We sell toys through large retailers, and they want a big robot for children of six and up as a gift item.
We need a remote control humanoid toy robot to work with our existing gamepad.

1. It drives forwards and backwards and turns. Its legs must seem to walk and its arms must swing in step, with the feet flat and the body upright.
2. Top speed is at least 0.25 m/s on smooth, dry indoor floors with fresh cells.
3. It stands at least 370 mm tall and, with its arms down, fits a space 450 mm high, 250 mm wide and 155 mm deep.
4. It weighs no more than 800 g with its cells.
5. It runs on AA cells (IEC LR6, up to 14.5 by 50.5 mm), 6 V in all, for at least an hour of play.
6. A cell put in backwards must do no harm. The cell cover opens only with a tool, and its screw stays with the cover.
7. It has a lit face, plays sounds and senses a hand held in front of it. The gamepad's link is 2.4 GHz radio.
8. A child can turn the head and hands, spread the arms and bend the elbows, and they stay put. An arm forced round at the shoulder must not break the mechanism.
9. It survives 50 N down on the head, 20 N at a hand against the end of the elbow's or the arm's travel, 20 N fore and aft at a foot, and a 0.45 N m twist on head or hand.
10. It does not fall when tipped back 10°.
11. We need 100,000 a year. This is a cheap product, and cost counts in every piece.
12. We are a plastics moulder with hand assembly. A mould may have one side slide at most, and the line has screwdrivers and soldering irons but no plastic welding.

---

**What the brief loads**

At 800 g the robot weighs 7.8 N, so play hurts it more than its own weight does. The hand sits 153 mm from the shoulder and 99 mm from the elbow. Its 20 N therefore make about 3 N m at the shoulder and 2 N m at the elbow. The 50 N on the head come down through two legs, about 30 N each with the robot's weight.

**Walking without lifting a foot**

A robot that lifts its feet must balance on one leg. With the legs 47 mm off the centre, the standing hip has to hold about 7.8 N × 47 mm = 0.37 N m, and every leg joint needs a drive. That is too dear. Fixed legs on wheels are cheapest, but they don't walk.

I put one driven wheel in each foot and leave hips and knees passive. When one foot drives ahead of the other, the thighs scissor. They swing ±12° on a 68 mm thigh, which moves each foot 14 mm either way. A third motor for the stride would add a gear train and current for a motion that the wheels already give.

A stiff leg would tilt its foot by those 12° and lift one end of the 86 mm wheelbase by 18 mm. So each thigh has a link 17.5 mm behind it, and the two form a parallelogram that keeps sole and trunk square. No ankle joint is needed, and shin and foot are one pair of shells.

**Keeping the trunk between the feet**

With free hips, both legs could swing the same way and the trunk would sink forward or back. An acetal rocker in the waist prevents this, because one hip must go back as far as the other goes forward. Two acetal pushrods join the hips' crank pins to the rocker and run on to the shoulders. The cranks are 13 mm at the hip and 8 mm at the arm, so 12° of leg gives about 20° of arm.

A 6.5 N spring in the rocker brings the legs together. At each foot it gives 6.5 × 9.5/40 × 13/68 = 0.3 N before friction. Greased pivots take nearly half of that by estimate, and dry ones would take all of it, so grease is part of the design.

The four pivots of a leg have 0.15 + 0.15 + 0.1 + 0.1 = 0.5 mm of play. Over 17.5 mm that is 1.6° of lean. The links hang on one 5 mm steel shaft through the pelvis and on 3 mm pins in the shins.

**The foot drive**

Each wheel must push about 1.3 N: 0.6 N against the spring, which full stride squeezes by 2.5 mm instead of 1.2, 0.5 N to accelerate at 1 m/s², and 0.2 N of rolling drag. On a 30 mm wheel that is 20 mN m.

The motor is a bought 130-size brushed type, 12,500 rpm at 6 V. Three stages of 10 to 28 teeth alone would run the wheel at 570 rpm, or 0.9 m/s, with 0.05 N m at stall. A fourth stage of 10 to 24 makes the ratio 52.7. That gives 237 rpm free, 25 mN m rated and 0.12 N m stalled.

The last stage has module 0.6 and a wheel 6 mm wide. Stall puts 0.12/0.0072 = 17 N on its teeth, about 17 MPa with a form factor of 0.28. Acetal carries that without a slip clutch. The acetal case also serves as the axle's bearings. The axle is 2.5 mm steel. A plain acetal roller carries the toe.

**Arms that a child will force**

A rigid crank at the shoulder would send a child's pull into the pushrod. The crank therefore meets the shoulder shaft through 18 face teeth with 30° flanks, pressed together by a spring. I estimate that they slip at 0.15 to 0.3 N m. A lug stops the arm at ±110°. The shaft is acetal and the sliding crank nylon.

Neck, arm spread, elbow and wrist each hold their pose by a rubber ring squeezed 15 to 20%. Moulded stops end their travel.

**Shells and tools**

At 100,000 a year every plastic piece is injection moulded. The shells are ABS with walls of 2 to 2.3 mm. Head, trunk and upper arms part into front and back; pelvis, forearms and legs part into left and right. Journals, screw bosses and stops then draw with the mould. Only the hand and the shoulder shaft need a slide, one each. Thread-forming screws of 2.6 mm hold the shells, and only the thumbs are glued. The visor and sensor windows are dark polycarbonate.

**Cells and electronics**

Four AA cells lie side by side in the back. Shoulders 6.2 mm apart at each plus contact admit a cell's pip but stop its flat end 0.8 mm short, so one reversed cell makes no contact. A MOSFET blocks a fully reversed set. The hatch hooks under the back shell by two tabs, and its M2.5 screw is kept captive by a nylon washer.

The main board holds the radio, controller, sound and two motor bridges. A stalled motor draws 0.9 A and the board at most 2.1 A, behind a 2.5 A resettable fuse. The controller must stop a stalled motor within 0.5 s. The chest button works a locking switch on the main MOSFET's gate, so it cuts the drives whatever the controller does. Two infrared emitters and a receiver sit behind three chest windows, parted by a black baffle. The face has 32 lamps.

**Leads**

Each motor's pair runs up inside shin and thigh, through windows above the hip, to the main board. Face and speaker leads pass down the hollow neck. The arms have none. The cells' lead has a 110 mm loop, so it can be plugged in while the back shell lies open beside the chest.

**Order of assembly and service**

Drives and legs are built first and joined by the pelvis and the link shaft. The chest lies face down as a nest and takes windows, boards, rocker, legs, shoulder shafts, pushrods and head. The back shell then closes it with five screws, and the arms follow. For service those five screws open the trunk, and every lead unplugs at the main board.

**Check against the brief**

1. Driving and turning: provided for by a reversible motor in each foot. Turning sends the legs to their stops and drags the toe rollers sideways, so it is to be tested. Walking look: the linkage meets it. Nothing senses the stride, so the timing of the steps is to be tested. The body leans up to 1.6° through play. At rest the gears' drag can hold the legs apart, because it is stronger than the spring.
2. Speed: met by calculation at full speed, but not shown while the legs step. At rated load 188 rpm gives 0.295 m/s with both wheels running. Stepping one foot at a time would be about half as fast and miss the 0.25. The controller therefore slows the other foot to 0.21 m/s instead of stopping it, which gives (0.295 + 0.21)/2 = 0.2525 m/s with slower steps. That is only 1% over, on estimated losses, so it is to be tested with fresh cells. If it falls short, the last gear needs fewer than 24 teeth.
3. Size: met by calculation, at 410 mm high, about 224 wide and 138 deep with the feet level. Left on the floor in full stride it is 166 deep, over the 155. Lifting it into its space takes the wheels off the floor, and the spring then draws the feet together. They must come within 155 − 138 = 17 mm of each other. There the spring is still squeezed by 2.0 mm and pulls each foot with 0.3 × 2.0/1.2 = 0.5 N, while even dry pivots take only 0.3 N.
4. Mass: missed. Head 81, trunk 178, cells 92, pelvis and linkage 56, arms 134, thighs 98 and lower legs 294 g make about 930 g, 16% over. The ABS shells must lose some 135 g through thinner walls. How thin is to be worked out against the loads in 9 and the tipping in 10, since lighter feet raise the centre of mass.
5. Cells and play time: 6 V met. Two motors at 0.26 A with electronics and sound draw up to 0.85 A. An hour looks possible but is to be tested.
6. Reversed cells and cover: met. A reversed cell stops 0.8 mm short, and the washer's 2.2 mm bore holds back the screw's 2.5 mm thread.
7. Face, sound, sensing and radio: provided for. Range and the controller's program are to be tested. The gamepad's radio protocol is still needed from the buyer.
8. Posing and forced arms: friction and clutch torque are to be tested.
9. Loads:
   - Head, 50 N: the axle sees 30 N × 6.4 mm, or 125 MPa, which steel carries. The shells are to be tested.
   - Elbow: to be tested. The stem's flanges see 30 MPa, but the end of the stop slot bears about 41 MPa, close to where ABS yields (42 MPa). The barrel's 2 mm web must be thicker there.
   - Arm spread: the shaft's neck sees 21 MPa. The arm shell's slot is to be tested.
   - Arm swing: to be tested. At the lug's stop 20 N twist the shaft's cored neck with 3 N m, which is harder on it than bending. Its 2 mm web must be sized for that torque and thickened.
   - Foot: to be tested. With the other foot held, the crank pin sees 32 MPa, against 42 for ABS, and the rocker 45, against about 65 for acetal. The doubts are the thigh's wall round the pin and the rocker's post, which carries the load of both rods. Both are to be worked out before release, and the post's brace made thicker to suit.
   - Twist: met by calculation, with 30 N on the neck's lug and 54 N on the wrist's. The first bends to 13 MPa and the second bears 54/(1.4 × 1.4) = 28 MPa, against 42 for ABS.
10. Tipping: I estimate the centre of mass 195 mm up and 27 mm ahead of the axle. The wheels alone would allow 8°. A skid under each heel raises that to 14°, or about 12° after play. To be tested. The skids clear the floor by only 1 mm, so rugs will drag on them.
11. Volume and cost: every process suits 100,000 a year. Not costed: pieces, moulds and assembly time must be priced before the moulds are ordered.
12. Tools and labour: the pressed gears and wheels need a hand press as well, and the thumbs need glue. The brief lists neither, so the buyer has to be asked. Otherwise met, though 64 thread-forming screws make a long hand assembly.

**Open points**

The model below doesn't have these changes yet:
- A thicker elbow web, shoulder neck and brace for the rocker's post.
- Thinner shells: they hold up its release, because the moulds are cut from it.

design.py (build123d, millimetres) builds the pieces and their assembly, and ends with product, the parts list, where each made piece names the folder of its shop programs. Its other words: bodies: what moves as one, the first standing still; joins: how the copies of a body hold; joints: a tree, each at 0 in the pose drawn; holds_by: the pair that keeps a setting, or hand, or load; stops: copies that meet at the end of a range; rolls: how it runs on the floor; springs: their two ends; cables: drawn only; order: each copy with the way it comes from, and how far; show: about six seconds of the product at work; along: threaded on before the wire is fixed; window: a spring in windows of both bodies; yearly: how many are made in a year; spec: the ratings, loads, sizes and flows of such a product; turn: leaves its place by turning; tools: tool points with their payload. Part 1 of 3:

FILE: design.py
"""Remote-controlled humanoid toy robot, 410 mm high. Its back faces -y, its right side +x."""

import math
from functools import cache

from build123d import *


# ---------------------------------------------------------------- axes
HEAD_Z = 372  # the ears' axis, origin of the head's pieces
SHOULDER_Z = 309
SHOULDER_X = 75  # the spread axis, through the round boss
ARM_TILT = 10  # the arms hang outward
UPPER_ARM = 54
FOREARM = 66
HIP_Z = 192
KNEE_Z = 124  # shin and foot are one shell: the ankle discs are moulded on
LEG_X = 47
THIGH = HIP_Z - KNEE_Z
HIP_SWING = 12
SPREAD = 20
ELBOW_BEND = 80
WRIST_TURN = 90
NECK_TURN = 30

# ---------------------------------------------------------------- moulding
WALL = 2
THICK_WALL = 2.3  # head and thighs
DRAFT = 0.6
LEAN = 0.05  # draft of the skins where they leave a seam
LIP = 1.5  # height of the lip along a seam
PLAY = 0.15  # a side, at journals
LEG_PLAY, LINK_PLAY = 0.15, 0.1  # on the diameter, at hip and knee and on the link's steel pins: these four keep the trunk upright
REACH = 44  # ribs and posts start this far from the seam, and the skin trims them
BACK = Plane.XZ  # seam of head, trunk and upper arms; its levels count toward the back
FRONT = Plane((0, 0, 0), x_dir=(-1, 0, 0), z_dir=(0, 1, 0))  # the same seam; its levels count toward the front
LEVEL = Plane.XY
SIDE = Plane.YZ  # seam of pelvis, legs and forearms; its levels count outward

# ---------------------------------------------------------------- skins
# A stack is a list of (level, outline); an outline gives one half, (x, z), from the top down.
HEAD_OUTLINE = [(9, 38), (24, 33), (33.5, 20), (35.7, 8), (35.3, -8), (32.3, -24), (27, -33), (12, -35.3)]
HEAD_LEVELS = [(0, 1, 1), (14, 0.98, 0.98), (28, 0.8, 0.86), (35.5, 0.42, 0.56), (36, 0.12, 0.2)]  # level, shares of width and height
HEAD_BAND = [(14, 19.5), (27, 21.5), (40, 23), (40, -12), (35, -12), (29.5, 6), (18, 12.8)]
HEAD_BAND_STEP = [(-9, -14), (-10, -9), (-18.5, -2), (-23, 4), (-27, 8), (-40, 13), (-40, -14)]  # y, z: behind the ears it ends square
EAR = [(30, 28), (29, 37), (26, 37.6), (21, 40), (12, 41.6), (4, 42)]  # diameter, x
EAR_ROOM = [(25, 26), (24, 35.6), (19, 38.2), (11, 39.6), (4, 40)]
VISOR_OUTLINE = [(10, 28.5), (21.5, 27), (24.8, 19), (24.2, 0), (24, -20), (21.5, -27), (10, -28)]
BEZEL_W, BEZEL_H = 2.4, 0.6  # the rim round the visor

TRUNK_SEAM = [(20, 334), (47, 335.4), (68, 332.4), (59, 327), (52.6, 319), (52.4, 298), (51, 284), (53.8, 278), (52.6, 256), (48, 223),
              (30, 212)]
TRUNK_WING = [(20, 333.7), (47, 335), (65, 332), (58, 327.4), (52.2, 319), (52, 298), (50.6, 284), (53.4, 277.8), (52.2, 256),
              (47.6, 223.4), (31, 213.3)]
TRUNK_FLANK = [(20, 333.2), (45, 333.8), (50.5, 331), (51.2, 326), (51.4, 319), (51.2, 298), (49.8, 283.6), (52.6, 277.4), (51.4, 256),
               (47, 224), (33, 215.6)]
TRUNK_BACK = [(18, 328), (33, 327), (36, 325.5), (37.5, 322), (38, 317), (37, 298), (36, 279), (41, 273), (40, 256), (39, 225), (36, 220)]
TRUNK_FRONT = [(20, 330), (38, 330), (42, 328.5), (44, 325), (44, 318), (39, 298), (35, 284), (35, 277), (35, 254), (38, 225), (33, 219)]
TRUNK_DEPTH = 30
BACKPACK = [(18, [(20, 330.5), (42, 330), (45, 318), (41.5, 262), (27, 225), (11, 221)]),
            (31, [(20, 329), (39.5, 328.6), (42.5, 318), (38, 262), (22.5, 229.5), (9, 225.5)]),
            (42, [(20, 328), (35.4, 327.6), (36, 318), (35.4, 262), (16, 238), (6, 234)])]
BREASTPLATE = [(22, [(42, 329), (46, 320), (34, 282), (31.5, 235)]), (31, [(39, 328), (42, 320), (31.5, 282), (29.5, 237.5)]),
               (35, [(32, 326.5), (33.5, 319), (28.5, 283), (28, 240)])]
HORN_SEAM = [(21, 325), (24, 335), (31, 342.5), (37, 342.5), (44, 332), (44, 325)]
HORN_BACK = [(0, HORN_SEAM), (22, [(22, 318), (24.8, 333.6), (31.5, 341), (36.6, 341), (42.8, 330), (42.6, 318)]),
             (38, [(24, 319), (26, 323), (30, 326), (33, 326), (35.5, 323), (35.6, 319)])]
HORN_FRONT = [(0, HORN_SEAM), (6, [(21.5, 322), (24.5, 334), (31.3, 341.5), (36.7, 341.5), (43.4, 331), (43.4, 322)]),
              (14, [(23, 322), (26, 328), (31, 331), (36, 331), (41, 327), (41, 322)])]
PELVIS = [(0, [(25, 244), (25, 190), (20, 178), (8, 175.6)]), (14, [(24.6, 243.4), (24.6, 190), (19.6, 179), (8, 176.6)]),
          (28, [(23.6, 242), (23.6, 191), (19, 183.5), (8, 181)]), (28.6, [(18, 238), (18, 193), (15, 187), (6, 185.5)])]

# A limb is a list of rows: height along it, its two edges on the seam, and how far each half stands out.
UPPER_ARM_ROWS = [(20.3, -3, 3, 3, 3), (19.8, -9, 9, 9, 9), (9, -20.2, 20.2, 20.2, 20.2), (-8, -20.5, 20.5, 20.5, 20.5),
                  (-24, -19, 19, 18.5, 18.5), (-38, -15.2, 15.2, 16, 16), (-50, -12.5, 12.5, 14, 14)]
FOREARM_ROWS = [((-3, -10, -17), -15, 12, 11, 11), ((-8, -15, -21), -18, 14.5, 16, 16), (-32, -19, 17, 18.3, 18.8),
                (-48, -18.5, 18, 19.4, 19.4), (-59, -16.5, 16.5, 17.6, 17.6), (-65.7, -12, 12, 12, 12)]
THIGH_SEAM = 0.093  # the seam runs inward toward the hip, mm a mm
THIGH_ROWS = [(17.4, -5, 5, 14, 1.5), (17, -13, 13, 17.5, 4.5), (9.5, -22, 22, 17.5, 19.5), (0, -25, 25, 17.5, 24.5),
              (-11, -26, 25.5, 17.5, 28), (-17, -26, 25.5, 23.5, 28),
              (-24, -26, 25.5, 29.3, 23.5), (-32, -25.5, 24.5, 27.6, 21), (-43, -25, 23, 25.2, 20.2), (-46, -24, 22.6, 24.8, 20.6),
              (-52, -17, 21.6, 24.3, 21.8),
              (-54.6, -14, 21.2, 23, 21), (-55, -13, 21, 14.8, 14.8), (-57, -11.8, 20.6, 14.8, 14.8), (-69, -11, 20, 14.8, 14.8),
              (-70, -10.8, 15.5, 14.8, 14.8), (-76, -9, 14.5, 14.8, 14.8), (-80, -4, 6, 13, 13)]
THIGH_PANEL = [(-14, -35), (9, -35), (7, -68), (-7, -68)]
# The shin's rows go on with the flat band and the bevel of the back, then of the front; three heights are back, side and front.
SHIN_ROWS = [(111, -22, 19, 22.8, 22.8, 6, 12, 11, 10), (88, -35, 26, 31.8, 31.8, 6.3, 26, 8, 19),
             (71, -29, 25, 26.2, 26.2, 6.3, 17, 8, 16),
             ((68, 65, 65), -31, 25.5, 26.4, 26.4, 17.5, 13, 11, 15), ((60, 58, 61), -37, 30, 27.4, 27.4, 20, 13, 16, 14),
             ((54, 52, 55), -42, 31, 28.4, 28.4, 22, 13, 16, 15),
             ((44, 39, 36), -50, 60, 30.8, 30.8, 25, 14, 18, 33), ((36, 28.5, 30), -53, 68, 33, 33, 24, 17, 17, 38),
             ((34.5, 27.3, 28.6), -52.6, 68.4, 32.2, 32.2, 23, 17, 17, 39),
             ((33, 26, 27.4), -55, 70.5, 33.6, 33.6, 22, 18, 18, 40), ((22, 19, 18), -58, 78, 34.8, 34.8, 14, 23, 17, 48),
             ((9, 12, 9), -58, 80, 34.8, 34.8, 14, 23, 20, 50),
             (5.4, -55.5, 79, 27, 27, 14, 16, 19, 40), (3, -53, 76.5, 23, 23, 14, 12, 17, 36)]
SHIN_SHIELD = [(-19, 110), (19, 110), (17, 90), (8, 75), (-8, 75), (-17, 90)]
CALF_STRIP = [(-1, 101), (6, 100.5), (6, 72.5), (-1, 72)]  # one half of the rib down the calf's seam
HEEL_SKID, SKID_W = [(-53.2, 3.6), (-52.6, 1), (-50.2, 1), (-49.4, 3.6)], 14  # side view, half width; it catches a backward tilt
ANKLE = (-4, 57.5)
ANKLE_DISC = [(30, 20), (27.5, 29), (19, 32.8), (8, 33.6)]  # diameter, level
ANKLE_ROOM = [(26, 18), (24, 27.8), (18, 30.8), (8, 31.6)]
KNEE_BOX = [(0, [(-31, 125), (-5, 125), (-5, 96), (-26, 96), (-32.5, 106)]),
            (15, [(-30.4, 124.6), (-5.4, 124.6), (-5.4, 96.4), (-25.6, 96.4), (-31.9, 106)])]
KNEE_GAP = 15.2  # from the seam to the cheeks
KNEE_CHEEK = [(KNEE_GAP, 12, 21), (23, 11.8, 18), (28.4, 9.6, 10)]  # level, radius, reach below the axis
ELBOW_GAP = 6.5
ELBOW_CHEEK = [(ELBOW_GAP, 13.5, 19), (15, 13.2, 16), (19.5, 10.5, 10.5)]
ARM_BOSS = [(20.5, 12), (19.5, 20.4), (16.5, 21.8), (8, 22.2)]

# ---------------------------------------------------------------- screws: (across, along, the level at which the halves meet)
SCREW, SMALL_SCREW = 2.6, 2.2
PILOT = 0.82  # of the screw's diameter
WELL = 5.4
SEAT = 1.8  # a well's floor
WASHER = 10  # of the washer-head screws
HEAD_SCREWS = [(0, 32, 2), (0, -34, 2)]
TRUNK_SCREWS = [(-50.5, 329.5, 0), (50.5, 329.5, 0), (-48.5, 274, 0), (48.5, 274, 0), (0, 211, -8)]
PELVIS_SCREWS = [(-16, 221, 7), (17, 221, 7)]
UPPER_ARM_SCREWS = [(0, 0, -5.7), (0, -26.5, 0)]
FOREARM_SCREWS = [(0, 0, -4.6), (0, -44, 0)]
THIGH_SCREWS = [(-17.5, -38.5, 0), (13, -28, 0), (9, -48, 1), (-3, 10, -4)]
SHIN_SCREWS = [(-50, 15, 0), (-24, 73, 0), (19, 75, 0), (22, 57, 0), (8, 98, 6), (38, 15, 12)]

# ---------------------------------------------------------------- friction rings
CORD = 2
SQUEEZED, ELBOW_SQUEEZED = 1.7, 1.6  # 15 and 20%
NECK_RING, SPREAD_RING, ELBOW_RING, WRIST_RING = 24, 9, 6, 8

# ---------------------------------------------------------------- head, from the ears' axis
NECK_D, NECK_JOURNAL, NECK_FLANGE = 32, 28, 32
COLLAR_Z = 330  # underside of the trunk's collar
FLANGE = 1.8
NECK_TOP = COLLAR_Z - HEAD_Z
NECK = [(NECK_D + 1, -26), (NECK_D, -37.6), (NECK_JOURNAL, -37.7), (NECK_JOURNAL, NECK_TOP), (NECK_FLANGE, NECK_TOP - 0.1),
        (NECK_FLANGE, NECK_TOP - FLANGE + 0.1),
        (NECK_RING, NECK_TOP - FLANGE), (NECK_RING, NECK_TOP - 5.2), (NECK_RING - 0.8, NECK_TOP - 5.6)]
NECK_ROOM = [(29, -24), (28, -35), (24, -36), (23, -41), (20, -43), (20, -50)]
NECK_LUG = (3, 19)  # half its width and its reach
VENTS = [(14, 4.2), (22, -3.5), (14, -11.2)]  # length, height
VENT_W = 2.2
SPEAKER_D = 28  # the bought loudspeaker
SPEAKER_H = 5  # depth over all
SPEAKER_RIM = 2  # width of the gasket on the rim
SPEAKER_RIM_H = 0.6  # gasket thickness
SPEAKER_TRAY = 2.6  # basket depth, rim to floor
SPEAKER_FLOOR = 22  # diameter of the basket's floor
SPEAKER_CUP = 13.5  # magnet cup diameter
SPEAKER_VENT = 2.2  # vents in the floor
SPEAKER_Z, SPEAKER_LEVEL = -3.5, 29.5
CLAMP_X, CLAMP_LEVEL, CLAMP_T = 19.8, 23, 1.6
VISOR_X, VISOR_Y = 29.3, 11.5  # its ears and their posts
EAR_T = 1.4
MASK = (21, 21, 24.5)  # half width, half height, front
FACE_BOARD, FACE_Y = (37, 37), 19.5
FACE_HOLES = [(-14.8, -14.5), (14.8, -14.5)]
LAMP_PITCH = 3.6
EYE = [[(-0.5, 4.5), (0.5, 4.5)], [(-1.5, 1.8), (1.5, 1.8)], [(-0.5, 0), (0.5, 0)], [(-1.5, -1.8), (1.5, -1.8)],
       [(-0.5, -4.5), (0.5, -4.5)]]
MOUTH = [[(k - 1.5, -9) for k in range(4)], [(k - 1.5, -12.5) for k in range(4)], [(k, z) for k in (-2.5, 2.5) for z in (-6.5, -10)]]
LAMPS = [*([(x + k * LAMP_PITCH, 3 + z) for x in (-9, 9) for k, z in row] for row in EYE),
         *([(k * LAMP_PITCH, z) for k, z in row] for row in MOUTH)]  # eight groups of four

# ---------------------------------------------------------------- trunk
TRUNK_SIDE, SHOULDER_RING = 54, 23
PELVIS_SIDE, PELVIS_DEPTH, PELVIS_TOP = 28.6, 25, 227
PELVIS_ARCH = (-13, -7)  # this strip rises above the top, so that the halves bear on each other above their screws
TONGUES = {1: ([(21.5, 224), (21.5, 219), (12.2, 201.4)], 1.5), -1: ([(21, 227), (21, 200), (17, 188), (7, 183.5)], 8)}  # back and front: outline, rounding
BACK_Y, CHEST_Y = 42, 35
CHEST_PANEL, PANEL_H = [(29, 325.5), (31.5, 319), (28, 301)], 0.9
PANEL_LINES = [(-28, 28, 318.5), (-27, -17, 310), (17, 27, 310)]  # grooves: from x, to x, height
HATCH = (33, 264.8, 323.8)  # half width, bottom, top
HATCH_EAR, HATCH_SCREW_Z = 7, 258
HATCH_VENT = ((21.3, 319.5), (28.7, 319.5))
HATCH_TABS, HATCH_TAB_W = (-26, 26), 6.4
HATCH_FLOOR, HATCH_SEAT, INSERT_LEVEL = 37.6, 39.2, 35.2
INSERT_D, INSERT_L = 3.5, 4  # the hole for a heat-set insert M2.5, whose wider knurl melts into it
HATCH_SCREW = (2.5, 8, 1.8, 4)  # captive: thread, length, waist, length of the waist
RETAINER = (2.2, 5, 0.3)  # the nylon washer that rides on the waist: bore, outside, thickness
CELL_D, CELL_L, CELL_PITCH = 14.3, 50.3, 14.8  # IEC LR6, AA
CELL_X = [(k - 1.5) * CELL_PITCH for k in range(4)]
CELL_LEVEL, BAY_FLOOR, BAY_WALL = 32.6, 25.4, 1.8
BRIDGES = [(-CELL_PITCH, True), (0, False), (CELL_PITCH, True)]  # x, and whether at the top of the bay
ENDS = [(CELL_X[0], False), (CELL_X[-1], False)]
CONTACT_T, CONTACT_H, CONTACT_R, CONTACT_SLOT = 0.5, 13.2, 0.5, 0.7
POLE_GAP, POLE_W, POLE_H, POLE_PROUD = 6.2, 1.6, 8.5, 0.8  # shoulders at a plus contact admit only the pip (5.5 across, 1 high)
CELL_GRIP_Z = 276  # a slotted rib takes the pull of the cells' lead
CELL_SPRING = (0.5, 5.5, 4.5, 7.5)  # wire, outside, fitted, free
BAY_Z = 265.6
BAY_TOP = BAY_Z + CELL_L + CELL_SPRING[2] + 2 * CONTACT_T
BAY_X = 2 * CELL_PITCH + 0.2
TAG_L, TAG_HOLE = 5, (1.2, -3.3)  # a contact's tag and its solder hole
WINDOW_D, WINDOW_Z, WINDOW_X = 7.6, 307, (-10, 0, 10)
WINDOW_FLANGE = 1.2
BUTTON_R, BUTTON_Z = 9.2, 288
BUTTON_PLAY = 0.4  # between its flange and the chest: it outlasts the tolerances of button, posts and switch
SWITCH_W, SWITCH_BODY, SWITCH_H, SWITCH_STEM = 5.8, 5.8, 10, (3, 2, 2)  # self-locking push switch; its stem: long, wide, high
SWITCH_TRAVEL, SWITCH_LOCK = 2, 1.2  # pushed home, and where it stays when it is on
BOARD_T, BOARD_Y = 1.6, 22.6  # the boards' component side
MAIN_BOARD, MAIN_Z = (56, 48), 273
MAIN_HOLES = [(x, z) for x in (-20, 20) for z in (-20, 15)]
SENSOR_BOARD, SENSOR_RISE, SENSOR_X = (48, 21), 3.5, 20  # the board's middle stands above the windows

# ---------------------------------------------------------------- walking linkage
JOURNAL = 8  # the knees, and the inner end of each hip
HIP_ROOT, HIP_STEP = 12, (18.5, 25.6)  # the hip's journal at the pelvis wall, and the cone that leads to it
HIP_WEB_Y, HIP_WEB_T = 3, 1.3  # ribs that spread a sideways push on the leg from the hip's boss into the wall
HIP_END = 14.3  # inner end of the hip's journal
HIP_CRANK, HIP_PIN, HIP_PIN_CORE = 13, 7, 3
THIGH_WAY, PELVIS_WAY = (4.6, 11.2, 8, 13.1), (4.5, 11.4, 8.6, 15)  # windows that pass a leg's lead with its plug: y, y, z, z from the hip
ARM_CRANK, ARM_PIN = 8, 4
ARM_SWING = [-21, 20]  # what the pushrod makes of the hip's swing
ROD_X, ROD_T, ROD_W = 20, 3.4, 5.2
ROD_GUIDES = (249, 296)  # heights of the back shell's forks, which keep the pushrods on their pins
ROCKER_Z, ROCKER_Y, ROCKER_T, ROCKER_POST, ROCKER_END = 236, 9, 3, 6, 8
CENTRE_SPRING = (0.7, 5.5, 9, 10.2)  # wire, outside, fitted, free: 6.5 N bring the legs together, 0.3 N at each foot
CENTRE_ARM, CENTRE_Y, TROUGH_WALL = 9.5, 13.3, 1.4  # it lies in a trough above the rocker's post
LINK_Y, LINK_SHAFT, LINK_PIN = -17.5, 5, 3
LINK_SHAFT_L, LINK_EYE, LINK_LAND = 96, 9.6, 5  # one steel shaft runs through the pelvis and carries both links
LINK_SIDE = [(-22.8, 5.3), (-22.8, -7), (-12.8, -27), (-12.8, -45), (-22.8, -55), (-22.8, -73.3), (-12.2, -73.3), (-12.2, -58), (-4.8, -49),
             (-4.8, -25), (-12.2, -7), (-12.2, 5.3)]
LINK_BACK = [(-15, 7), (-15, -9), (-9, -16), (-8.5, -44), (-8.5, -75), (8.5, -75), (8.5, -46), (3, -14), (3, 7)]
LINK_W = 8.5  # half its width at the knee
HIP_WINDOW = (-10.3, -14, 10.5, 3.3)  # front, bottom, top, outer side
KNEE_WINDOW = (-4, -46.5)  # front, top
SHAFT_D, SHAFT_NECK = 14, 12  # the shoulder shaft in the trunk's side, and the height of its neck in the arm
SADDLE, SADDLE_X, SADDLE_T = 11, 29.8, 1.4  # its inner bearing; two ties box this rib in against the trunk's side
ARM_LIFT = 110  # either way; then a lug on the shaft meets the upper tie, before the arm can reach the trunk's wing
LUG_X, LUG_T, LUG_ROOT, LUG_REACH = 38, 3, 7.6, 16
CLUTCH_D, CLUTCH_X, CLUTCH_TEETH, CLUTCH_DEPTH = 17, 26.6, 18, 0.9  # flanks of 30 degrees; it slips at 0.15 to 0.3 N m
SPIGOT, SPIGOT_END = 5, 7.5  # the crank's hub slides on it, on both sides of the pushrod's line
CLUTCH_SPRING = (0.8, 6.9, 8, 11.4)  # wire, outside, fitted, free
EYE_D, EYE_T = 15, 8

# ---------------------------------------------------------------- arms
BARREL, BARREL_W, BARREL_HUB = 25, 12.6, 3  # the elbow
ELBOW_STOP = (8, 3, 80)  # radius, thickness and sweep of the stop lug
ELBOW_WEB = 1.4  # from the journal to each end of that lug
STEM, STEM_FLANGE, BULKHEAD = 5, 8.5, (16.6, 18.8)  # the elbow's stem in the upper arm
STEM_FLANGE_T = 2.8  # its flanges, above and below the bulkhead
ARM_END = -47.5
WRIST_D, WRIST_FLANGE, WRIST_LUG = 10, 14.6, (2, 9.3)
WRIST_SEAT = 2.45
PALM_ROWS = [(-0.2, -11, 11, 9, 10.5), (-4, -12.6, 12.6, 10, 11.6), (-13, -13.4, 13.4, 10, 11.6), (-21.5, -13, 13, 10, 8)]
HAND_PLATE = [(7, -2), (9, -9), (8, -16.5)]  # raised on the back of the hand
WRIST_ROWS = [(-0.2, -11, 11, 9.6, 9), (-4, -12.4, 12.4, 9.8, 9), (-8.6, -12.8, 12.8, 9.4, 9)]
FINGER_PATH = [(5.4, -19.8), (4.4, -25), (-4, -30.6), (-13, -32.2), (-19.5, -33.4)]
FINGER_T = [5.8, 5.8, 5, 4.4, 3.5]  # from knuckle to tip
FINGER_Y, FINGER_W = (-9, -3, 3, 9), 5
THUMB = [(-9.9, -1.6), (-14, -3), (-19.6, -9), (-19.8, -17), (-18.6, -22.5), (-14.6, -22.5), (-13.4, -16), (-13, -11), (-9.9, -8.4)]
SOCKET = (1, 7.4, -6.2, -2.8)  # for the thumb's tenon

# ---------------------------------------------------------------- foot drive
WHEEL_D, WHEEL_W, RIM_D = 30, 10, 25
AXLE = (-30, WHEEL_D / 2)
AXLE_D, PRESS = 2.5, 0.04
AXLE_PROFILE = [(1.9, -12.8), (AXLE_D, -12.5), (AXLE_D, 20.7), (1.9, 21)]  # diameter, level
TRAIN_RISE = 25  # the gears stand in one line, which rises toward the toe
PINION_TEETH, SHIFT, BACKLASH = 10, 0.35, 0.1
TRAIN = [(0.5, 28, 2.5), (0.5, 28, 2.5), (0.5, 28, 3.5), (0.6, 24, 6)]  # from the motor on: module, teeth and width of each stage's wheel
STAGES = len(TRAIN)
GEAR_PITCHES = [module * (PINION_TEETH + teeth) / 2 for module, teeth, _ in TRAIN]
MOTOR_AT = sum(GEAR_PITCHES)
GEAR_GAP, GEAR_PIN, GEAR_PIN_L, GEAR_POST = 0.5, 2, 20, 4
PINION_L, COMPOUND_L, LAST_COMPOUND_L = 4, 7, 10.2
CASE_LEVEL, CASE_WALL, CASE_ROOM, CASE_R = 1.6, 1.6, 18.8, 9.2  # the drive's own levels start at the lid's inside
CASE_SCREWS = [(19, -11), (19, 11), (MOTOR_AT + 18, 0)]
CASE_EARS = [(33, -14.5), (33, 14.5)]
CASE_SEAT = CASE_ROOM - 1  # the heads sit on raised seats, so that the screws' tips stay clear of the foot's wall
CASE_STOP = (26.3, 44)  # heights of the web that backs the case when a child leans on the robot
MOTOR_D, MOTOR_FLATS, MOTOR_L, MOTOR_BOSS, MOTOR_SHAFT, MOTOR_TAG = 20.1, 15.1, 25, 6.1, 2, 6.6  # size 130
MOTOR_TAIL, MOTOR_SHAFT_ENDS = (10, 2.3), (9.4, 3.6)  # the rear boss, across and long; how far the shaft stands out in front and behind
MOTOR_FLOAT = 0.3
FOOT_SOCKET, FOOT_SOCKET_RISE = 21, 4.5  # the drive's own socket stands on the lid, between wheel and motor
ROLLER, ROLLER_D, ROLLER_W, ROLLER_PIN = (56, 9), 18, 14, (3, 30)

# ---------------------------------------------------------------- plugs, on the boards' backs
PH, XH = (2, 1.9, 4.5, 6, 8), (2.5, 2.4, 5.75, 7, 9.8)  # JST: pitch, length beyond the pins' pitches, width, height of socket and of plug
PLUGS = {"Small": (2, PH), "Speaker": (3, PH), "Large": (5, PH), "Sensor": (6, PH), "Cell": (2, XH)}  # only the two motors' are alike
MAIN_PLUGS = {"right motor": (-12, -19.5), "left motor": (12, -19.5), "cells": (12, -5.3), "face": (-12, 20.5), "sensors": (2, 20.5),
              "speaker": (14, 20.5)}
FACE_PLUG, SENSOR_PLUG = (0, -16), (0, 7.5)
WIRE, CORE = 1.2, 1  # 26 and 28 AWG
WIRE_GRIP = (-7, 87)  # where the shin's halves pinch the motor's pair


# ================================================================ shapes that many pieces share
def eased(line, soft, closed):
    """Poles of the parabolas that round a polyline's corners over soft mm, or wholly if soft is None."""
    poles, legs = [], list(zip(line, line[1:] + line[:closed]))
    for k, (a, b) in enumerate(legs):
        step = (b - a) * (min(soft / (b - a).length, 0.4) if soft else 0.5)
        start = a if k == 0 and not closed else a + step
        end = b if k == len(legs) - 1 and not closed else b - step
        poles += [start, (start + end) / 2, end, b] if soft else [start if k == 0 else end, b]
    return poles + poles[:1] if closed else poles[:-1]


def curve(poles):
    return Wire([Edge.make_bezier(*poles[k:k + 3]) for k in range(0, len(poles) - 2, 2)])


def straight(poles, to):
    return poles + [(poles[-1] + to) / 2, to]


def lofted(sections, soft):
    """The solid through closed sections, rounded from one to the next."""
    columns = [eased(list(column), soft, False) for column in zip(*sections)]
    faces = [Face.make_bezier_surface([column[i:i + 3] for column in columns[j:j + 3]]) for i in range(0, len(columns[0]) - 2, 2)
             for j in range(0, len(columns) - 2, 2)]
    return Solid(Shell(faces + [Face(curve(sections[0])), Face(curve(sections[-1]))])).fix()


def inset(net, wall, closed):
    """A net of points moved inward by wall; its rows run anticlockwise about the way from one to the next."""
    def legs(line, k, closed):
        return [(line[(i + 1) % len(line)] - line[i]).normalized() for i in (k - 1, k) if closed or 0 <= i < len(line) - 1]

    def moved(i, j):
        normals = [a.cross(b).normalized() for a in legs(net[i], j, closed) for b in legs([row[j] for row in net], i, False)]
        mean = sum(normals, Vector()).normalized()
        return net[i][j] - mean * (wall * len(normals) / sum(mean.dot(n) for n in normals))

    return [[moved(i, j) for j in range(len(row))] for i, row in enumerate(net)]


def past(wall):
    """How far a body runs on past its seam: the room inside a shell also shapes the lip."""
    return LIP + 1 if wall >= WALL else 0.3 + wall / 5


def mirrored(half):
    return half + [(-u, v) for u, v in reversed(half)]


def winding(corners):
    """1 if a polygon runs anticlockwise, else -1."""
    return 1 if sum(a[0] * b[1] - a[1] * b[0] for a, b in zip(corners, corners[1:] + corners[:1])) > 0 else -1


def stack_sections(plane, side, levels, wall, soft):
    net = inset([[Vector(u, v, level) for u, v in points[::winding(levels[0][1])]] for level, points in levels], wall, True)
    for k, level in ((0, levels[0][0] - past(wall)), (-1, levels[-1][0] - wall)):
        net[k] = [Vector(p.X, p.Y, level) for p in net[k]]
    return [eased([plane.from_local_coords((p.X, p.Y, side * p.Z)) for p in row], soft, True) for row in net]


def stack(plane, side, levels, wall=0, soft=None):
    """A body through outlines that lie one above the other on that side of a seam; with wall, the room inside it."""
    return lofted(stack_sections(plane, side, levels, wall, soft), soft)


def stack_rim(plane, levels, wall, soft=None):
    """The stack's outline on the seam, wall further in."""
    return Face(curve([p - plane.z_dir * p.dot(plane.z_dir) for p in stack_sections(plane, 1, levels, wall, soft)[0]]))


def limb_net(side, rows, wall, full, slant, beyond):
    net = []
    for along, u0, u1, *sizes in rows:
        v0, v, v1 = along if isinstance(along, tuple) else (along,) * 3
        seam = side * slant(v)
        high = sizes[side > 0] - seam
        band0, bevel0, band1, bevel1 = sizes[2:] or (full * high, (1 - full) * (u1 - u0) / 2) * 2
        corners = [(u1, v1, 0), (u1 - LEAN * band1, v1, band1), (u1 - bevel1, v, high), (u0 + bevel0, v, high),
                   (u0 + LEAN * band0, v0, band0), (u0, v0, 0)]
        net.append([Vector(a, b, c + seam) for a, b, c in corners])
    ends, net = (net[0], net[-1]), inset(net, wall, False)
    for row in net:
        for j in (0, -1):
            row[j] = Vector(row[j].X, row[j].Y, side * slant(row[j].Y) - beyond)
    for k, way, (a, *_, b) in zip((0, -1), (-1, 1), ends):  # the flat ends, with their draft
        net[k] = [Vector(p.X, a.Y + (b.Y - a.Y) * (p.X - a.X) / (b.X - a.X) + way * (wall + (p.Z - a.Z) * LEAN / 4), p.Z) for p in net[k]]
    return net


def limb(plane, side, rows, wall=0, soft=None, full=0.42, slant=lambda v: 0):
    """One half of a limb, through rows from the top down; with wall, the room inside it. full: 0.42 is an ellipse."""
    sections = [eased([plane.from_local_coords((p.X, p.Y, side * p.Z)) for p in row], soft, False)
                for row in limb_net(side, rows, wall, full, slant, past(wall))]
    return lofted([straight(poles, poles[0]) for poles in sections], soft)


def limb_rim(plane, rows, wall, soft=None, full=0.42, slant=lambda v: 0):
    """The limb's outline on the seam, wall further in."""
    net = limb_net(1, rows, wall, full, slant, 0)
    down, up = (eased([plane.from_local_coords((row[j].X, row[j].Y, slant(row[j].Y))) for row in net], soft, False) for j in (0, -1))
    return Face(curve(straight(straight(down, up[-1]) + up[-2::-1], down[0])))


def turned(plane, at, *steps):
    """A round body about the plane's normal through at: (diameter, level) from one end to the other."""
    profile = Wire.make_polygon([(0, 0, steps[0][1]), *((d / 2, 0, level) for d, level in steps), (0, 0, steps[-1][1])])
    return plane * Pos(*at) * Rot(Z=37) * Solid.revolve(Face(profile), 360, Axis.Z)


def post(plane, at, d, tip, root, draft=DRAFT):
    """A round post or hole, d across at its tip and wider by its draft toward its root."""
    return turned(plane, at, (d, tip), (d + 2 * abs(root - tip) * math.tan(math.radians(draft)), root))


def pilot(plane, at, mouth, end, screw=SCREW):
    """The hole in which a screw forms its thread, with a lead-in; it narrows by its draft."""
    way, narrow = math.copysign(1, end - mouth), 2 * abs(end - mouth) * math.tan(math.radians(DRAFT))
    return turned(plane, at, (screw + 0.2, mouth), (PILOT * screw, mouth + way * 0.4), (PILOT * screw - narrow, end))


def eye(plane, at, d, half):
    """A bore from -half to half, with a lead-in at each end."""
    return turned(plane, at, (d + 0.6, -half), (d, 0.3 - half), (d, half - 0.3), (d + 0.6, half))


def grown(corners, by):
    """A polygon with every side moved outward."""
    normals = [Vector(b[1] - a[1], a[0] - b[0]).normalized() * winding(corners) for a, b in zip(corners, corners[1:] + corners[:1])]
    return [tuple(Vector(*p) + (m + n) * (by / (1 + m.dot(n))))[:2] for p, m, n in zip(corners, normals[-1:] + normals, normals)]


def pad(plane, outline, root, tip, draft=DRAFT):
    """A prism on an outline (a sketch, or a polygon's corners), which narrows by its draft from root to tip."""
    face, high = Face(Wire.make_polygon(outline[::winding(outline)])) if isinstance(outline, list) else outline.faces()[0], abs(tip - root)
    prism = Solid.extrude_taper(face, (0, 0, high), draft) if draft else Solid.extrude(face, (0, 0, high))
    return plane.offset(root) * (prism if tip > root else prism.mirror(Plane.XY))


def round_pad(plane, corners, root, tip, soft=None, draft=DRAFT):
    """The same, with its corners rounded."""
    shrunk = grown(corners, -abs(tip - root) * math.tan(math.radians(draft)))
    return Solid.make_loft([curve(eased([plane.from_local_coords((*p, level)) for p in points], soft, True))
                            for points, level in ((corners, root), (shrunk, tip))], True)


def box(u0, u1, v0, v1):
    return [(u0, v0), (u1, v0), (u1, v1), (u0, v1)]


def slot(a, b, wide):
    with BuildSketch() as outline:
        with Locations(Location(((a[0] + b[0]) / 2, (a[1] + b[1]) / 2), math.degrees(math.atan2(b[1] - a[1], b[0] - a[0])))):
            SlotCenterToCenter(math.dist(a, b), wide)
    return outline.sketch


def arc_slot(radius, middle, sweep, wide):
    with BuildSketch() as outline:
        SlotArc(Edge.make_three_point_arc(*[polar(radius, middle + k * sweep / 2) for k in (-1, 0, 1)]), wide)
    return outline.sketch


def polar(radius, angle, at=(0, 0)):
    return at[0] + radius * math.cos(math.radians(angle)), at[1] + radius * math.sin(math.radians(angle))


def cheek(levels, z):
    """Outlines of a hinge's cheek: round above its axis, and running down into its limb."""
    return [(level, [polar(r / math.cos(math.pi / 8), 22.5 + 45 * k, (0, z))
                     for k in range(-1, 5)] + [(-0.6 * r, z - down), (0.6 * r, z - down)]) for level, r, down in levels]


def rib(plane, u0, u1, v0, v1, tip, root=REACH):
    """A rib or block of that size at its tip, thicker by its draft toward the wall."""
    return pad(plane, grown(box(u0, u1, v0, v1), abs(root - tip) * math.tan(math.radians(DRAFT))), root, tip)


def boss(plane, at, tip, root=REACH, screw=SCREW):
    """A post for a thread-forming screw, cored down to the wall."""
    return post(plane, at, screw + 2.8, tip, root) - pilot(plane, at, tip, root, screw)


def screw_posts(plane, side, head_side, screws):
    """On the side of the heads, the walls of their wells; on the other, the bosses."""
    return [post(plane, (u, v), WELL + 2.8, meet, side * REACH) if side == head_side else boss(plane, (u, v), meet, side * REACH)
            for u, v, meet in screws]


def wells(plane, side, screws, flare=1.2):
    """The wells that sink the heads, each with the hole in its floor."""
    return [turned(plane, (u, v), (SCREW + 0.3, meet - side * 0.3), (SCREW + 0.3, meet + side * SEAT), (WELL, meet + side * SEAT),
                   (WELL + flare, meet + side * 56)) for u, v, meet in screws]


def half_shell(seam, side, skin, rim, inside, lipped, pull=None, wall=WALL):
    """One half of a shell: its skin less its room, with what stands inside it, and a lip or the rebate for one."""
    own, other = (Keep.TOP, Keep.BOTTOM)[::side]
    pull = Vector(pull or seam.z_dir) * side
    with BuildPart() as room:
        add(skin(side, wall))
        add(inside, mode=Mode.SUBTRACT)
    with BuildPart() as shell:
        add(skin(side))
        split(bisect_by=seam, keep=own)
        if lipped:
            extrude(rim(wall / 2 + 0.05) - rim(wall + 0.6), LIP, -pull)
        else:
            extrude(rim(wall / 2) - rim(wall + 0.7), LIP + 0.2, pull, mode=Mode.SUBTRACT)
        add(room.part, mode=Mode.SUBTRACT)
        for solid in inside.solids():
            if min(side * seam.to_local_coords(v.center()).Z for v in solid.vertices()) < -0.2:
                add(solid.split(seam, other))  # what reaches into the other half
    return shell.part


# ================================================================ the skin: wall 0 is the outside, WALL the room within
HEAD_STACK = [(level, mirrored([(x * wide, z * high) for x, z in HEAD_OUTLINE])) for level, wide, high in HEAD_LEVELS]
PELVIS_STACK = [(level, mirrored(half)) for level, half in PELVIS]
CREASE = 2.5  # how far a crease is rounded on each face


def trunk_stack(side):
    return [(level, mirrored(half))
            for level, half in ((0, TRUNK_SEAM), (10, TRUNK_WING), (18, TRUNK_FLANK),
                                (TRUNK_DEPTH, TRUNK_BACK if side > 0 else TRUNK_FRONT))]


def thigh_slant(v):
    return -THIGH_SEAM * (v + THIGH)


@cache
def head_skin(side, wall=0):
    with BuildPart() as skin:
        add(stack(BACK, side, HEAD_STACK, wall))
        if not wall:  # the band that runs from ear to ear
            band = stack(BACK, side, HEAD_STACK, -1.1) & round_pad(BACK, mirrored(HEAD_BAND), -side, REACH if side > 0 else -12, 4)
            add(band - pad(SIDE, HEAD_BAND_STEP, -REACH, REACH, 0) if side > 0 else band)
        if not wall and side < 0:
            add(stack(BACK, side, HEAD_STACK, -BEZEL_H) & visor_prism(BEZEL_W))
        for way in (1, -1):
            add(turned(SIDE, (0, 0),
                       *[(d, way * x) for d, x in (EAR_ROOM if wall >= WALL else [(d - 2 * wall, x - wall) for d, x in EAR])]))
        add(turned(LEVEL, (0, 0), *(NECK_ROOM if wall >= WALL else [(d - 2 * wall, z) for d, z in NECK])))
    return skin.part


def tongue(side):
    """It reaches down from a trunk shell over the pelvis."""
    outline, soft = TONGUES[side]
    root, corners = PELVIS_DEPTH + 0.2, mirrored(outline)
    return stack(BACK, side, [(root + 0.3, corners), (root + 1.6, grown(corners, -0.1)), (root + 2.3, grown(corners, -1))], 0, soft)


@cache
def trunk_skin(side, wall=0):
    with BuildPart() as skin:
        add(stack(BACK, side, trunk_stack(side), wall, CREASE))
        add(stack(BACK, side, [(level, mirrored(half)) for level, half in (BACKPACK if side > 0 else BREASTPLATE)], wall,
                  5 if side > 0 else CREASE))
        horn = stack(BACK, side, HORN_BACK if side > 0 else HORN_FRONT, wall, CREASE)
        add([horn, horn.mirror(SIDE)])
        if not wall:  # the tongue, and the rings that the arms turn against
            add(tongue(side))
            add([turned(SIDE, (0, SHOULDER_Z), (SHOULDER_RING + 1, way * 50.8), (SHOULDER_RING, way * (TRUNK_SIDE - 0.3)),
                        (SADDLE - 1, way * TRUNK_SIDE)) for way in (1, -1)])
    return skin.part


@cache
def pelvis_skin(side, wall=0):
    return stack(SIDE, side, PELVIS_STACK, wall)


@cache
def upper_arm_skin(side, wall=0):
    with BuildPart() as skin:
        add(limb(BACK, side, UPPER_ARM_ROWS, wall))
        add(turned(BACK, (0, 0), *[(d - 2 * wall, side * (level - wall)) for d, level in ARM_BOSS]))
    return skin.part


@cache
def forearm_skin(side, wall=0):
    with BuildPart() as skin:
        add(limb(SIDE, side, FOREARM_ROWS, wall))
        add(stack(SIDE, side, cheek(ELBOW_CHEEK, 0), wall, 4))
    return skin.part


@cache
def thigh_skin(side, wall=0):
    with BuildPart() as skin:
        add(limb(SIDE, side, THIGH_ROWS, wall, full=0.58, slant=thigh_slant))
        if not wall:  # the panel above the knee
            add(limb(SIDE, side, THIGH_ROWS[5:11] + [(-60, *THIGH_ROWS[13][1:]), (-68, *THIGH_ROWS[14][1:])], -0.9, full=0.58,
                     slant=thigh_slant) & pad(BACK, THIGH_PANEL, -8, -REACH, 0))
    return skin.part


@cache
def shin_skin(side, wall=0):
    with BuildPart() as skin:
        add(limb(SIDE, side, SHIN_ROWS, wall, CREASE))
        if not wall:  # the heel's skid, the shin guard and the calf's rib
            add(pad(SIDE, HEEL_SKID, -0.3 * side, side * SKID_W))
            proud = limb(SIDE, side, SHIN_ROWS[:3], -0.9, CREASE)
            add(proud & round_pad(FRONT, SHIN_SHIELD, 8, REACH, 7, 0))
            add(proud & pad(BACK, [(side * x, z) for x, z in CALF_STRIP], 8, REACH, 0))
        add(stack(SIDE, side, KNEE_BOX, wall, CREASE))
        add(stack(SIDE, side, cheek(KNEE_CHEEK, KNEE_Z), wall, 4))
        add(turned(SIDE, ANKLE, *[(d, side * x)
                                  for d, x in (ANKLE_ROOM if wall >= WALL else [(d - 2 * wall, x - wall) for d, x in ANKLE_DISC])]))
    return skin.part


# ================================================================ head
def head_rim(wall):
    return stack_rim(BACK, HEAD_STACK, wall)


def vents():
    return [pad(BACK, slot(((VENT_W - long) / 2, z), ((long - VENT_W) / 2, z), VENT_W + 0.2), 39, 31, 2) for long, z in VENTS]


def visor_prism(by):
    return round_pad(FRONT, grown(mirrored(VISOR_OUTLINE), by), 5, REACH)


def make_head_back():
    with BuildPart() as inside:
        add(screw_posts(BACK, 1, 1, HEAD_SCREWS))
        add(post(BACK, (0, SPEAKER_Z), SPEAKER_D + 3, SPEAKER_LEVEL - 3, REACH))  # the speaker's seat
        add(turned(BACK, (0, SPEAKER_Z), (SPEAKER_D + 0.5, SPEAKER_LEVEL - 3), (SPEAKER_D + 0.3, SPEAKER_LEVEL),
                   (SPEAKER_D - 3, SPEAKER_LEVEL), (SPEAKER_D - 3.5, REACH)), mode=Mode.SUBTRACT)
        add([boss(BACK, (x, SPEAKER_Z), CLAMP_LEVEL, screw=SMALL_SCREW) for x in (-CLAMP_X, CLAMP_X)])
    with BuildPart() as shell:
        add(half_shell(BACK, 1, head_skin, head_rim, inside.part, False, wall=THICK_WALL))
        add(wells(BACK, 1, HEAD_SCREWS) + vents(), mode=Mode.SUBTRACT)
    return shell.part


def make_head_front():
    wide, reach = NECK_LUG
    with BuildPart() as inside:
        add(screw_posts(BACK, -1, 1, HEAD_SCREWS))
        add([boss(FRONT, (x, 0), VISOR_Y) for x in (-VISOR_X, VISOR_X)])
    with BuildPart() as shell:
        add(half_shell(BACK, -1, head_skin, head_rim, inside.part, True, wall=THICK_WALL))
        add(rib(FRONT, -wide, wide, NECK_TOP - FLANGE + 0.3, NECK_TOP - 0.3, reach, NECK_FLANGE / 2 - 1.5))  # the neck's stop
        add(visor_prism(0.3), mode=Mode.SUBTRACT)
    return shell.part


def visor_room(wall):
    return stack(FRONT, 1, HEAD_STACK, wall) & visor_prism(0.2 - wall)


def make_visor():
    """It lies flush in the face, screwed by two ears from inside."""
    with BuildPart() as visor:
        add(visor_room(0))
        split(bisect_by=FRONT.offset(VISOR_Y - EAR_T))
        add(pad(FRONT, slot((-VISOR_X, 0), (VISOR_X, 0), 6), VISOR_Y - EAR_T, VISOR_Y, 0))
        add(visor_room(1.6), mode=Mode.SUBTRACT)
        with Locations(FRONT), GridLocations(2 * VISOR_X, 0, 2, 1):
            Hole((SCREW + 0.3) / 2)
    return visor.part


def make_light_mask():
    # a black tray with one hole a lamp
    wide, high, front = MASK
    back = VISOR_Y - 2 * EAR_T
    with BuildPart() as mask:
        with BuildSketch() as outline:
            RectangleRounded(2 * wide, 2 * high, 3)
        with BuildSketch(mode=Mode.PRIVATE) as room:
            RectangleRounded(2 * (wide - EAR_T), 2 * (high - EAR_T), 1.5)
        extrude(amount=front - back, taper=DRAFT)
        add(pad(LEVEL, slot((-VISOR_X, 0), (VISOR_X, 0), 6), 0, EAR_T, 0))
        add(pad(LEVEL, room.sketch, 0, front - back - EAR_T), mode=Mode.SUBTRACT)
        add([post(LEVEL, at, 4.8, FACE_Y - back, front - back - 1) for at in FACE_HOLES])
        add([pilot(LEVEL, at, FACE_Y - back, front - back, SMALL_SCREW) for at in FACE_HOLES], mode=Mode.SUBTRACT)
        with Locations(*[at for group in LAMPS for at in group]):
            Hole(1.1)
        with GridLocations(2 * VISOR_X, 0, 2, 1):
            Hole((SCREW + 0.3) / 2)
    return mask.part


def make_speaker_clamp():
    # a ring that presses the loudspeaker's rim on its seat
    high = SPEAKER_LEVEL - SPEAKER_RIM_H - 0.5 - CLAMP_LEVEL
    with BuildPart() as clamp:
        with BuildSketch(LEVEL.offset(-CLAMP_T)):
            Circle(SPEAKER_D / 2 + 0.2)
            SlotCenterToCenter(2 * CLAMP_X, 6)
        extrude(amount=CLAMP_T, taper=2)
        add(post(LEVEL, (0, 0), SPEAKER_D - 0.4, high, 0, 1.5))
        add(post(LEVEL, (0, 0), SPEAKER_D - 4, -CLAMP_T, high, 1), mode=Mode.SUBTRACT)
        with GridLocations(2 * CLAMP_X, 0, 2, 1):
            Hole((SMALL_SCREW + 0.3) / 2)
    return clamp.part


def bare_board(size, holes, screw):
    with BuildPart() as board:
        with BuildSketch():
            Rectangle(*size)
            with Locations(*holes):
                Circle((screw + 0.3) / 2, mode=Mode.SUBTRACT)
        extrude(amount=BOARD_T)
    return board.part


def make_face_board():
    return bare_board(FACE_BOARD, FACE_HOLES, SMALL_SCREW)


# ================================================================ trunk
SHELF_Z = COLLAR_Z - FLANGE - SQUEEZED
SENSOR_HOLES = [(x, -SENSOR_RISE) for x in (-SENSOR_X, SENSOR_X)]


def trunk_rim(wall):
    return stack_rim(BACK, trunk_stack(1), wall, CREASE)


def trunk_ribs(side):
    plane = BACK if side > 0 else FRONT
    with BuildPart() as ribs:
        add(screw_posts(BACK, side, 1, TRUNK_SCREWS[:4]))
        add(rib(plane, -17, 17, COLLAR_Z + 0.15, COLLAR_Z + 4, 0))  # collar
        add(rib(plane, -18, 18, SHELF_Z - 1.2, SHELF_Z - 0.1, 0.1))  # shelf under the neck's ring
        low, high = SHOULDER_Z - LUG_REACH - 1.5, SHOULDER_Z + LUG_ROOT + 0.15
        for x0, x1, z0, z1 in ((SADDLE_X, SADDLE_X + SADDLE_T, low - 1, high + 1),  # saddle
                               (SADDLE_X - 0.1, TRUNK_SIDE, low - SADDLE_T, low), (SADDLE_X - 0.1, TRUNK_SIDE, high, high + SADDLE_T),  # ties
                               (LUG_X - 0.7, LUG_X + 0.7, high + 1, high + 8)):  # backs the lug's stop
            add([rib(plane, x0, x1, z0, z1, 0.1), rib(plane, -x1, -x0, z0, z1, 0.1)])
        add(rib(plane, -14, 14, PELVIS_TOP + 0.1, PELVIS_TOP + 1.6, 19))  # rests on the pelvis
    return ribs.part


def trunk_openings(side):
    """For neck, shoulder shafts and pelvis."""
    plane = BACK if side > 0 else FRONT
    return [turned(LEVEL, (0, 0), (NECK_RING + 2 * PLAY, SHELF_Z - 3), (NECK_RING + 2 * PLAY, SHELF_Z + 1),
                   (NECK_JOURNAL + 2 * PLAY, SHELF_Z + 2), (NECK_JOURNAL + 2 * PLAY, COLLAR_Z + 6)),
            *[turned(SIDE, (0, SHOULDER_Z), (SADDLE + 2 * PLAY, way * (SADDLE_X - 1)), (SADDLE + 2 * PLAY, way * (SADDLE_X + 3)),
                     (SHAFT_D + 2 * PLAY, way * (SADDLE_X + 4)), (SHAFT_D + 2 * PLAY, way * (TRUNK_SIDE + 1))) for way in (1, -1)],
            pad(plane, box(-PELVIS_SIDE - 0.5, PELVIS_SIDE + 0.5, 208, 224), -3, PELVIS_DEPTH + 0.2)]


def hatch_outline(by):
    wide, bottom, top = HATCH
    with BuildSketch() as outline:
        with Locations((0, (bottom + top) / 2)):
            RectangleRounded(2 * (wide + by), top - bottom + 2 * by, 1.2 + by)
        add(slot((0, HATCH_SCREW_Z - 0.5), (0, bottom + 10), 2 * (HATCH_EAR + by)))
    return outline.sketch

def cell_bay():
    """The room behind the hatch, with the guides of its contacts."""
    inner, recess = BACK_Y - WALL, HATCH_FLOOR - RETAINER[2] - 0.05
    with BuildPart() as bay:
        add(rib(BACK, -BAY_X, BAY_X, BAY_Z, BAY_TOP, BAY_FLOOR, inner + 1))
        add(pad(BACK, hatch_outline(0.2), inner, BACK_Y + 2, 0))
        for z, way, places in ((BAY_Z, 1, (-2, -1, 1, 2)), (BAY_TOP, -1, (-2, 0, 2))):
            for x in (k * CELL_PITCH for k in places):
                tee = [(x + u, z + way * v) for u, v in mirrored([(1.5, 1.65), (1.5, CONTACT_SLOT), (0.6, CONTACT_SLOT), (0.6, -1)])]
                add(pad(BACK, tee, BAY_FLOOR, BAY_FLOOR + 3, 0), mode=Mode.SUBTRACT)
        for k, x in enumerate(CELL_X):  # a cell that lies the wrong way round stops at these shoulders, clear of the contact
            z, way = (BAY_Z, 1) if k % 2 else (BAY_TOP, -1)
            for u in (x - POLE_GAP / 2 - POLE_W, x + POLE_GAP / 2):
                add(rib(BACK, u, u + POLE_W, *sorted((z - way, z + way * (CONTACT_T + POLE_PROUD))), BAY_FLOOR + POLE_H, BAY_FLOOR - 0.2),
                    mode=Mode.SUBTRACT)
        for k in (-1, 0, 1):  # ridges between the cells
            add(rib(BACK, k * CELL_PITCH - 0.6, k * CELL_PITCH + 0.6, BAY_Z + 8, BAY_TOP - 8, BAY_FLOOR + 3, BAY_FLOOR), mode=Mode.SUBTRACT)
        for x, top in BRIDGES + ENDS:  # the tags pass through the floor
            z = BAY_TOP - 1.1 if top else BAY_Z
            add(pad(BACK, box(x - POLE_GAP / 2 + 0.1, x + POLE_GAP / 2 - 0.1, z, z + 1.1), BAY_FLOOR + 1, BAY_FLOOR - BAY_WALL - 0.4, 0))
        for x in HATCH_TABS:
            add(pad(BACK, box(x - HATCH_TAB_W / 2 - 0.3, x + HATCH_TAB_W / 2 + 0.3, BAY_TOP - 1, HATCH[2] + 0.2), inner + 1, inner - 2.6,
                    0))
        add(turned(BACK, (0, HATCH_SCREW_Z), (2.8, INSERT_LEVEL - 0.3), (2.8, recess), (RETAINER[1] + 0.3, recess),
                   (RETAINER[1] + 0.4, HATCH_FLOOR), (WELL + 3.2, HATCH_FLOOR), (WELL + 3.4, inner + 1)))
    return bay.part


def tab_windows():
    """Under these the hatch's tabs hook."""
    return [pad(BACK, box(x - HATCH_TAB_W / 2 - 0.3, x + HATCH_TAB_W / 2 + 0.3, HATCH[2] + 0.2, HATCH[2] + 2.1), BACK_Y - 6, BACK_Y - WALL,
                0) for x in HATCH_TABS]


def rod_guide(x, z):
    """A fork with a lead-in that takes a pushrod as the back shell goes on."""
    y, gap = HIP_CRANK + ROD_END[0] * (z - HIP_Z) / ROD_END[1], ROD_T / 2 + 0.25
    notch = [(x + u, y + v) for u, v in mirrored([(gap + 2, 5), (gap + 0.05, 1.5), (gap - 0.05, -ROD_W)])]
    return rib(BACK, x - gap - 3.5, x + gap + 3.5, z - 0.6, z + 0.6, -y - 4) - pad(LEVEL, notch, z - 2, z + 2, 0)


def make_back_shell():
    wide, bottom, top = HATCH
    waist, mouth = TRUNK_SCREWS[4:], INSERT_LEVEL - INSERT_L - 0.3
    with BuildPart() as inside:
        add(trunk_ribs(1))
        add(rib(BACK, -BAY_X - 1.7, BAY_X + 1.7, BAY_Z - 1.7, BAY_TOP + 1.7, BAY_FLOOR - BAY_WALL))
        add(rib(BACK, -wide - 3, wide + 3, bottom - 2, top + 3, BACK_Y - WALL - 1.6))  # the ledge under the hatch
        add([rod_guide(x, z) for x in (-ROD_X, ROD_X) for z in ROD_GUIDES])
        under = BAY_FLOOR - BAY_WALL
        add(rib(BACK, -3, 3, CELL_GRIP_Z - 0.7, CELL_GRIP_Z + 0.7, under - 5, under + 0.5))
        add(pad(BACK, box(-WIRE / 2, WIRE / 2, CELL_GRIP_Z - 2, CELL_GRIP_Z + 2), under - 5, under - 1), mode=Mode.SUBTRACT)
        add(turned(BACK, (0, HATCH_SCREW_Z), (INSERT_D + 3.8, mouth), (INSERT_D + 4, INSERT_LEVEL + 0.3), (12, INSERT_LEVEL + 0.5),
                   (12.2, HATCH_FLOOR + 0.8), (19, HATCH_FLOOR + 0.9), (19.4, REACH)))
        # the insert is set from inside, so that the screw draws it against a shoulder
        add(turned(BACK, (0, HATCH_SCREW_Z), (INSERT_D + 0.5, mouth), (INSERT_D, mouth + 0.3), (INSERT_D, INSERT_LEVEL)),
            mode=Mode.SUBTRACT)
    with BuildPart() as shell:
        add(half_shell(BACK, 1, trunk_skin, trunk_rim, inside.part, False))
        add(trunk_openings(1) + tab_windows(), mode=Mode.SUBTRACT)
        add([post(BACK, (u, v), WELL + 2.8, meet, PELVIS_DEPTH + 1) for u, v, meet in waist])
        add(cell_bay(), mode=Mode.SUBTRACT)
        add(wells(BACK, 1, TRUNK_SCREWS), mode=Mode.SUBTRACT)
    return shell.part


def hexagon(radius):
    return [polar(radius, 60 * k) for k in range(6)]


def chest_holes():
    return [*[turned(FRONT, (x, WINDOW_Z), (WINDOW_D + 0.3, CHEST_Y - 3), (WINDOW_D + 0.2, CHEST_Y + 2)) for x in WINDOW_X],
            Pos(Z=BUTTON_Z) * pad(FRONT, hexagon(BUTTON_R + 0.3), CHEST_Y - 3, CHEST_Y + 2, 0)]


def make_chest_shell():
    wide, reach = NECK_LUG
    stop = wide * math.cos(math.radians(NECK_TURN)) + reach * math.sin(math.radians(NECK_TURN)) + 0.1
    with BuildPart() as inside:
        add(trunk_ribs(-1))
        add([rib(FRONT, x, x + 1.2, SHELF_Z - 0.5, COLLAR_Z + 4, 13) for x in (stop, -stop - 1.2)])  # the neck's stops
        for (x, z, _), (u, v) in zip(TRUNK_SCREWS, ((0, 1), (0, 1), (-1, 0), (1, 0))):  # ties from the bosses to the wall
            add(rib(FRONT, x + 3.6 * u - 2.1, x + 3.6 * u + 2.1, z + 3.6 * v - 2.1, z + 3.6 * v + 2.1, 0.2))
        add([boss(FRONT, (x, MAIN_Z + z), BOARD_Y, screw=SMALL_SCREW) for x, z in MAIN_HOLES])
        add([boss(FRONT, (x, WINDOW_Z), BOARD_Y + EAR_T) for x in (-SENSOR_X, SENSOR_X)])
        add(turned(FRONT, (0, ROCKER_Z), (ROCKER_POST - 0.8, ROCKER_Y - 0.2), (ROCKER_POST - 0.1, ROCKER_Y + 0.2),
                   (ROCKER_POST, ROCKER_Y + ROCKER_T + 1.6), (7.4, ROCKER_Y + ROCKER_T + 1.6), (8, REACH)))
        z, half, front = ROCKER_Z + CENTRE_ARM, CENTRE_SPRING[2] / 2, CENTRE_Y + CENTRE_SPRING[1] / 2 + 0.4
        add(rib(FRONT, -half - 3.5, half + 3.5, z - 0.6, z + 0.6, ROCKER_Y + TROUGH_WALL + 0.3))  # two prongs span the centring spring
        add(pad(LEVEL, mirrored([(half - 0.03, front), (half + 0.03, ROCKER_Y + 2.6), (half + 1.2, ROCKER_Y + 1)]), z - 2, z + 2, 0),
            mode=Mode.SUBTRACT)
        add(rib(FRONT, -0.7, 0.7, PELVIS_TOP + 1, z, front + 0.4))  # braces the rocker's post
        add(pilot(FRONT, (0, ROCKER_Z), ROCKER_Y - 0.2, REACH), mode=Mode.SUBTRACT)
    with BuildPart() as shell:
        add(half_shell(BACK, -1, trunk_skin, trunk_rim, inside.part, True))
        add(round_pad(FRONT, mirrored(CHEST_PANEL), CHEST_Y - 0.5, CHEST_Y + PANEL_H, 3, 20))
        add([pad(FRONT, slot((a, z), (b, z), 1.4), CHEST_Y + PANEL_H + 0.1, CHEST_Y + 0.4, 20) for a, b, z in PANEL_LINES], mode=Mode.SUBTRACT)
        add(trunk_openings(-1) + chest_holes(), mode=Mode.SUBTRACT)
        add([boss(BACK, (u, v), meet, -PELVIS_DEPTH - 1) for u, v, meet in TRUNK_SCREWS[4:]])
    return shell.part


def hatch_holes():
    return [turned(BACK, (0, HATCH_SCREW_Z), (2.8, HATCH_FLOOR - 0.3), (2.8, HATCH_SEAT), (WELL, HATCH_SEAT), (WELL + 0.4, BACK_Y + 1)),
            pad(BACK, slot(*HATCH_VENT, 1.6), BACK_Y - 3, BACK_Y + 1, 0)]


def make_hatch():
    """Two tabs hook under the back shell; one captive screw holds its ear. Its rib holds the lower contacts down."""
    inner, top = BACK_Y - WALL, HATCH[2]
    with BuildPart() as hatch:
        add(pad(BACK, hatch_outline(0), inner, BACK_Y, 4))
        add(post(BACK, (0, HATCH_SCREW_Z), WELL + 2.8, HATCH_FLOOR, inner))
        add(rib(BACK, 2 - BAY_X, BAY_X - 2, BAY_Z + 0.1, BAY_Z + 1.2, BAY_FLOOR + CONTACT_H + 0.1, inner))
        for x in HATCH_TABS:
            with BuildSketch(SIDE.offset(x)):
                Polygon((-inner, top - 3), (-inner, top + 0.6), (0.3 - inner, top + 1.7), (1.2 - inner, top + 1.7),
                        (1.3 - inner, top - 2.4), align=None)
            extrude(amount=HATCH_TAB_W / 2, both=True)
        add(hatch_holes(), mode=Mode.SUBTRACT)
    return hatch.part
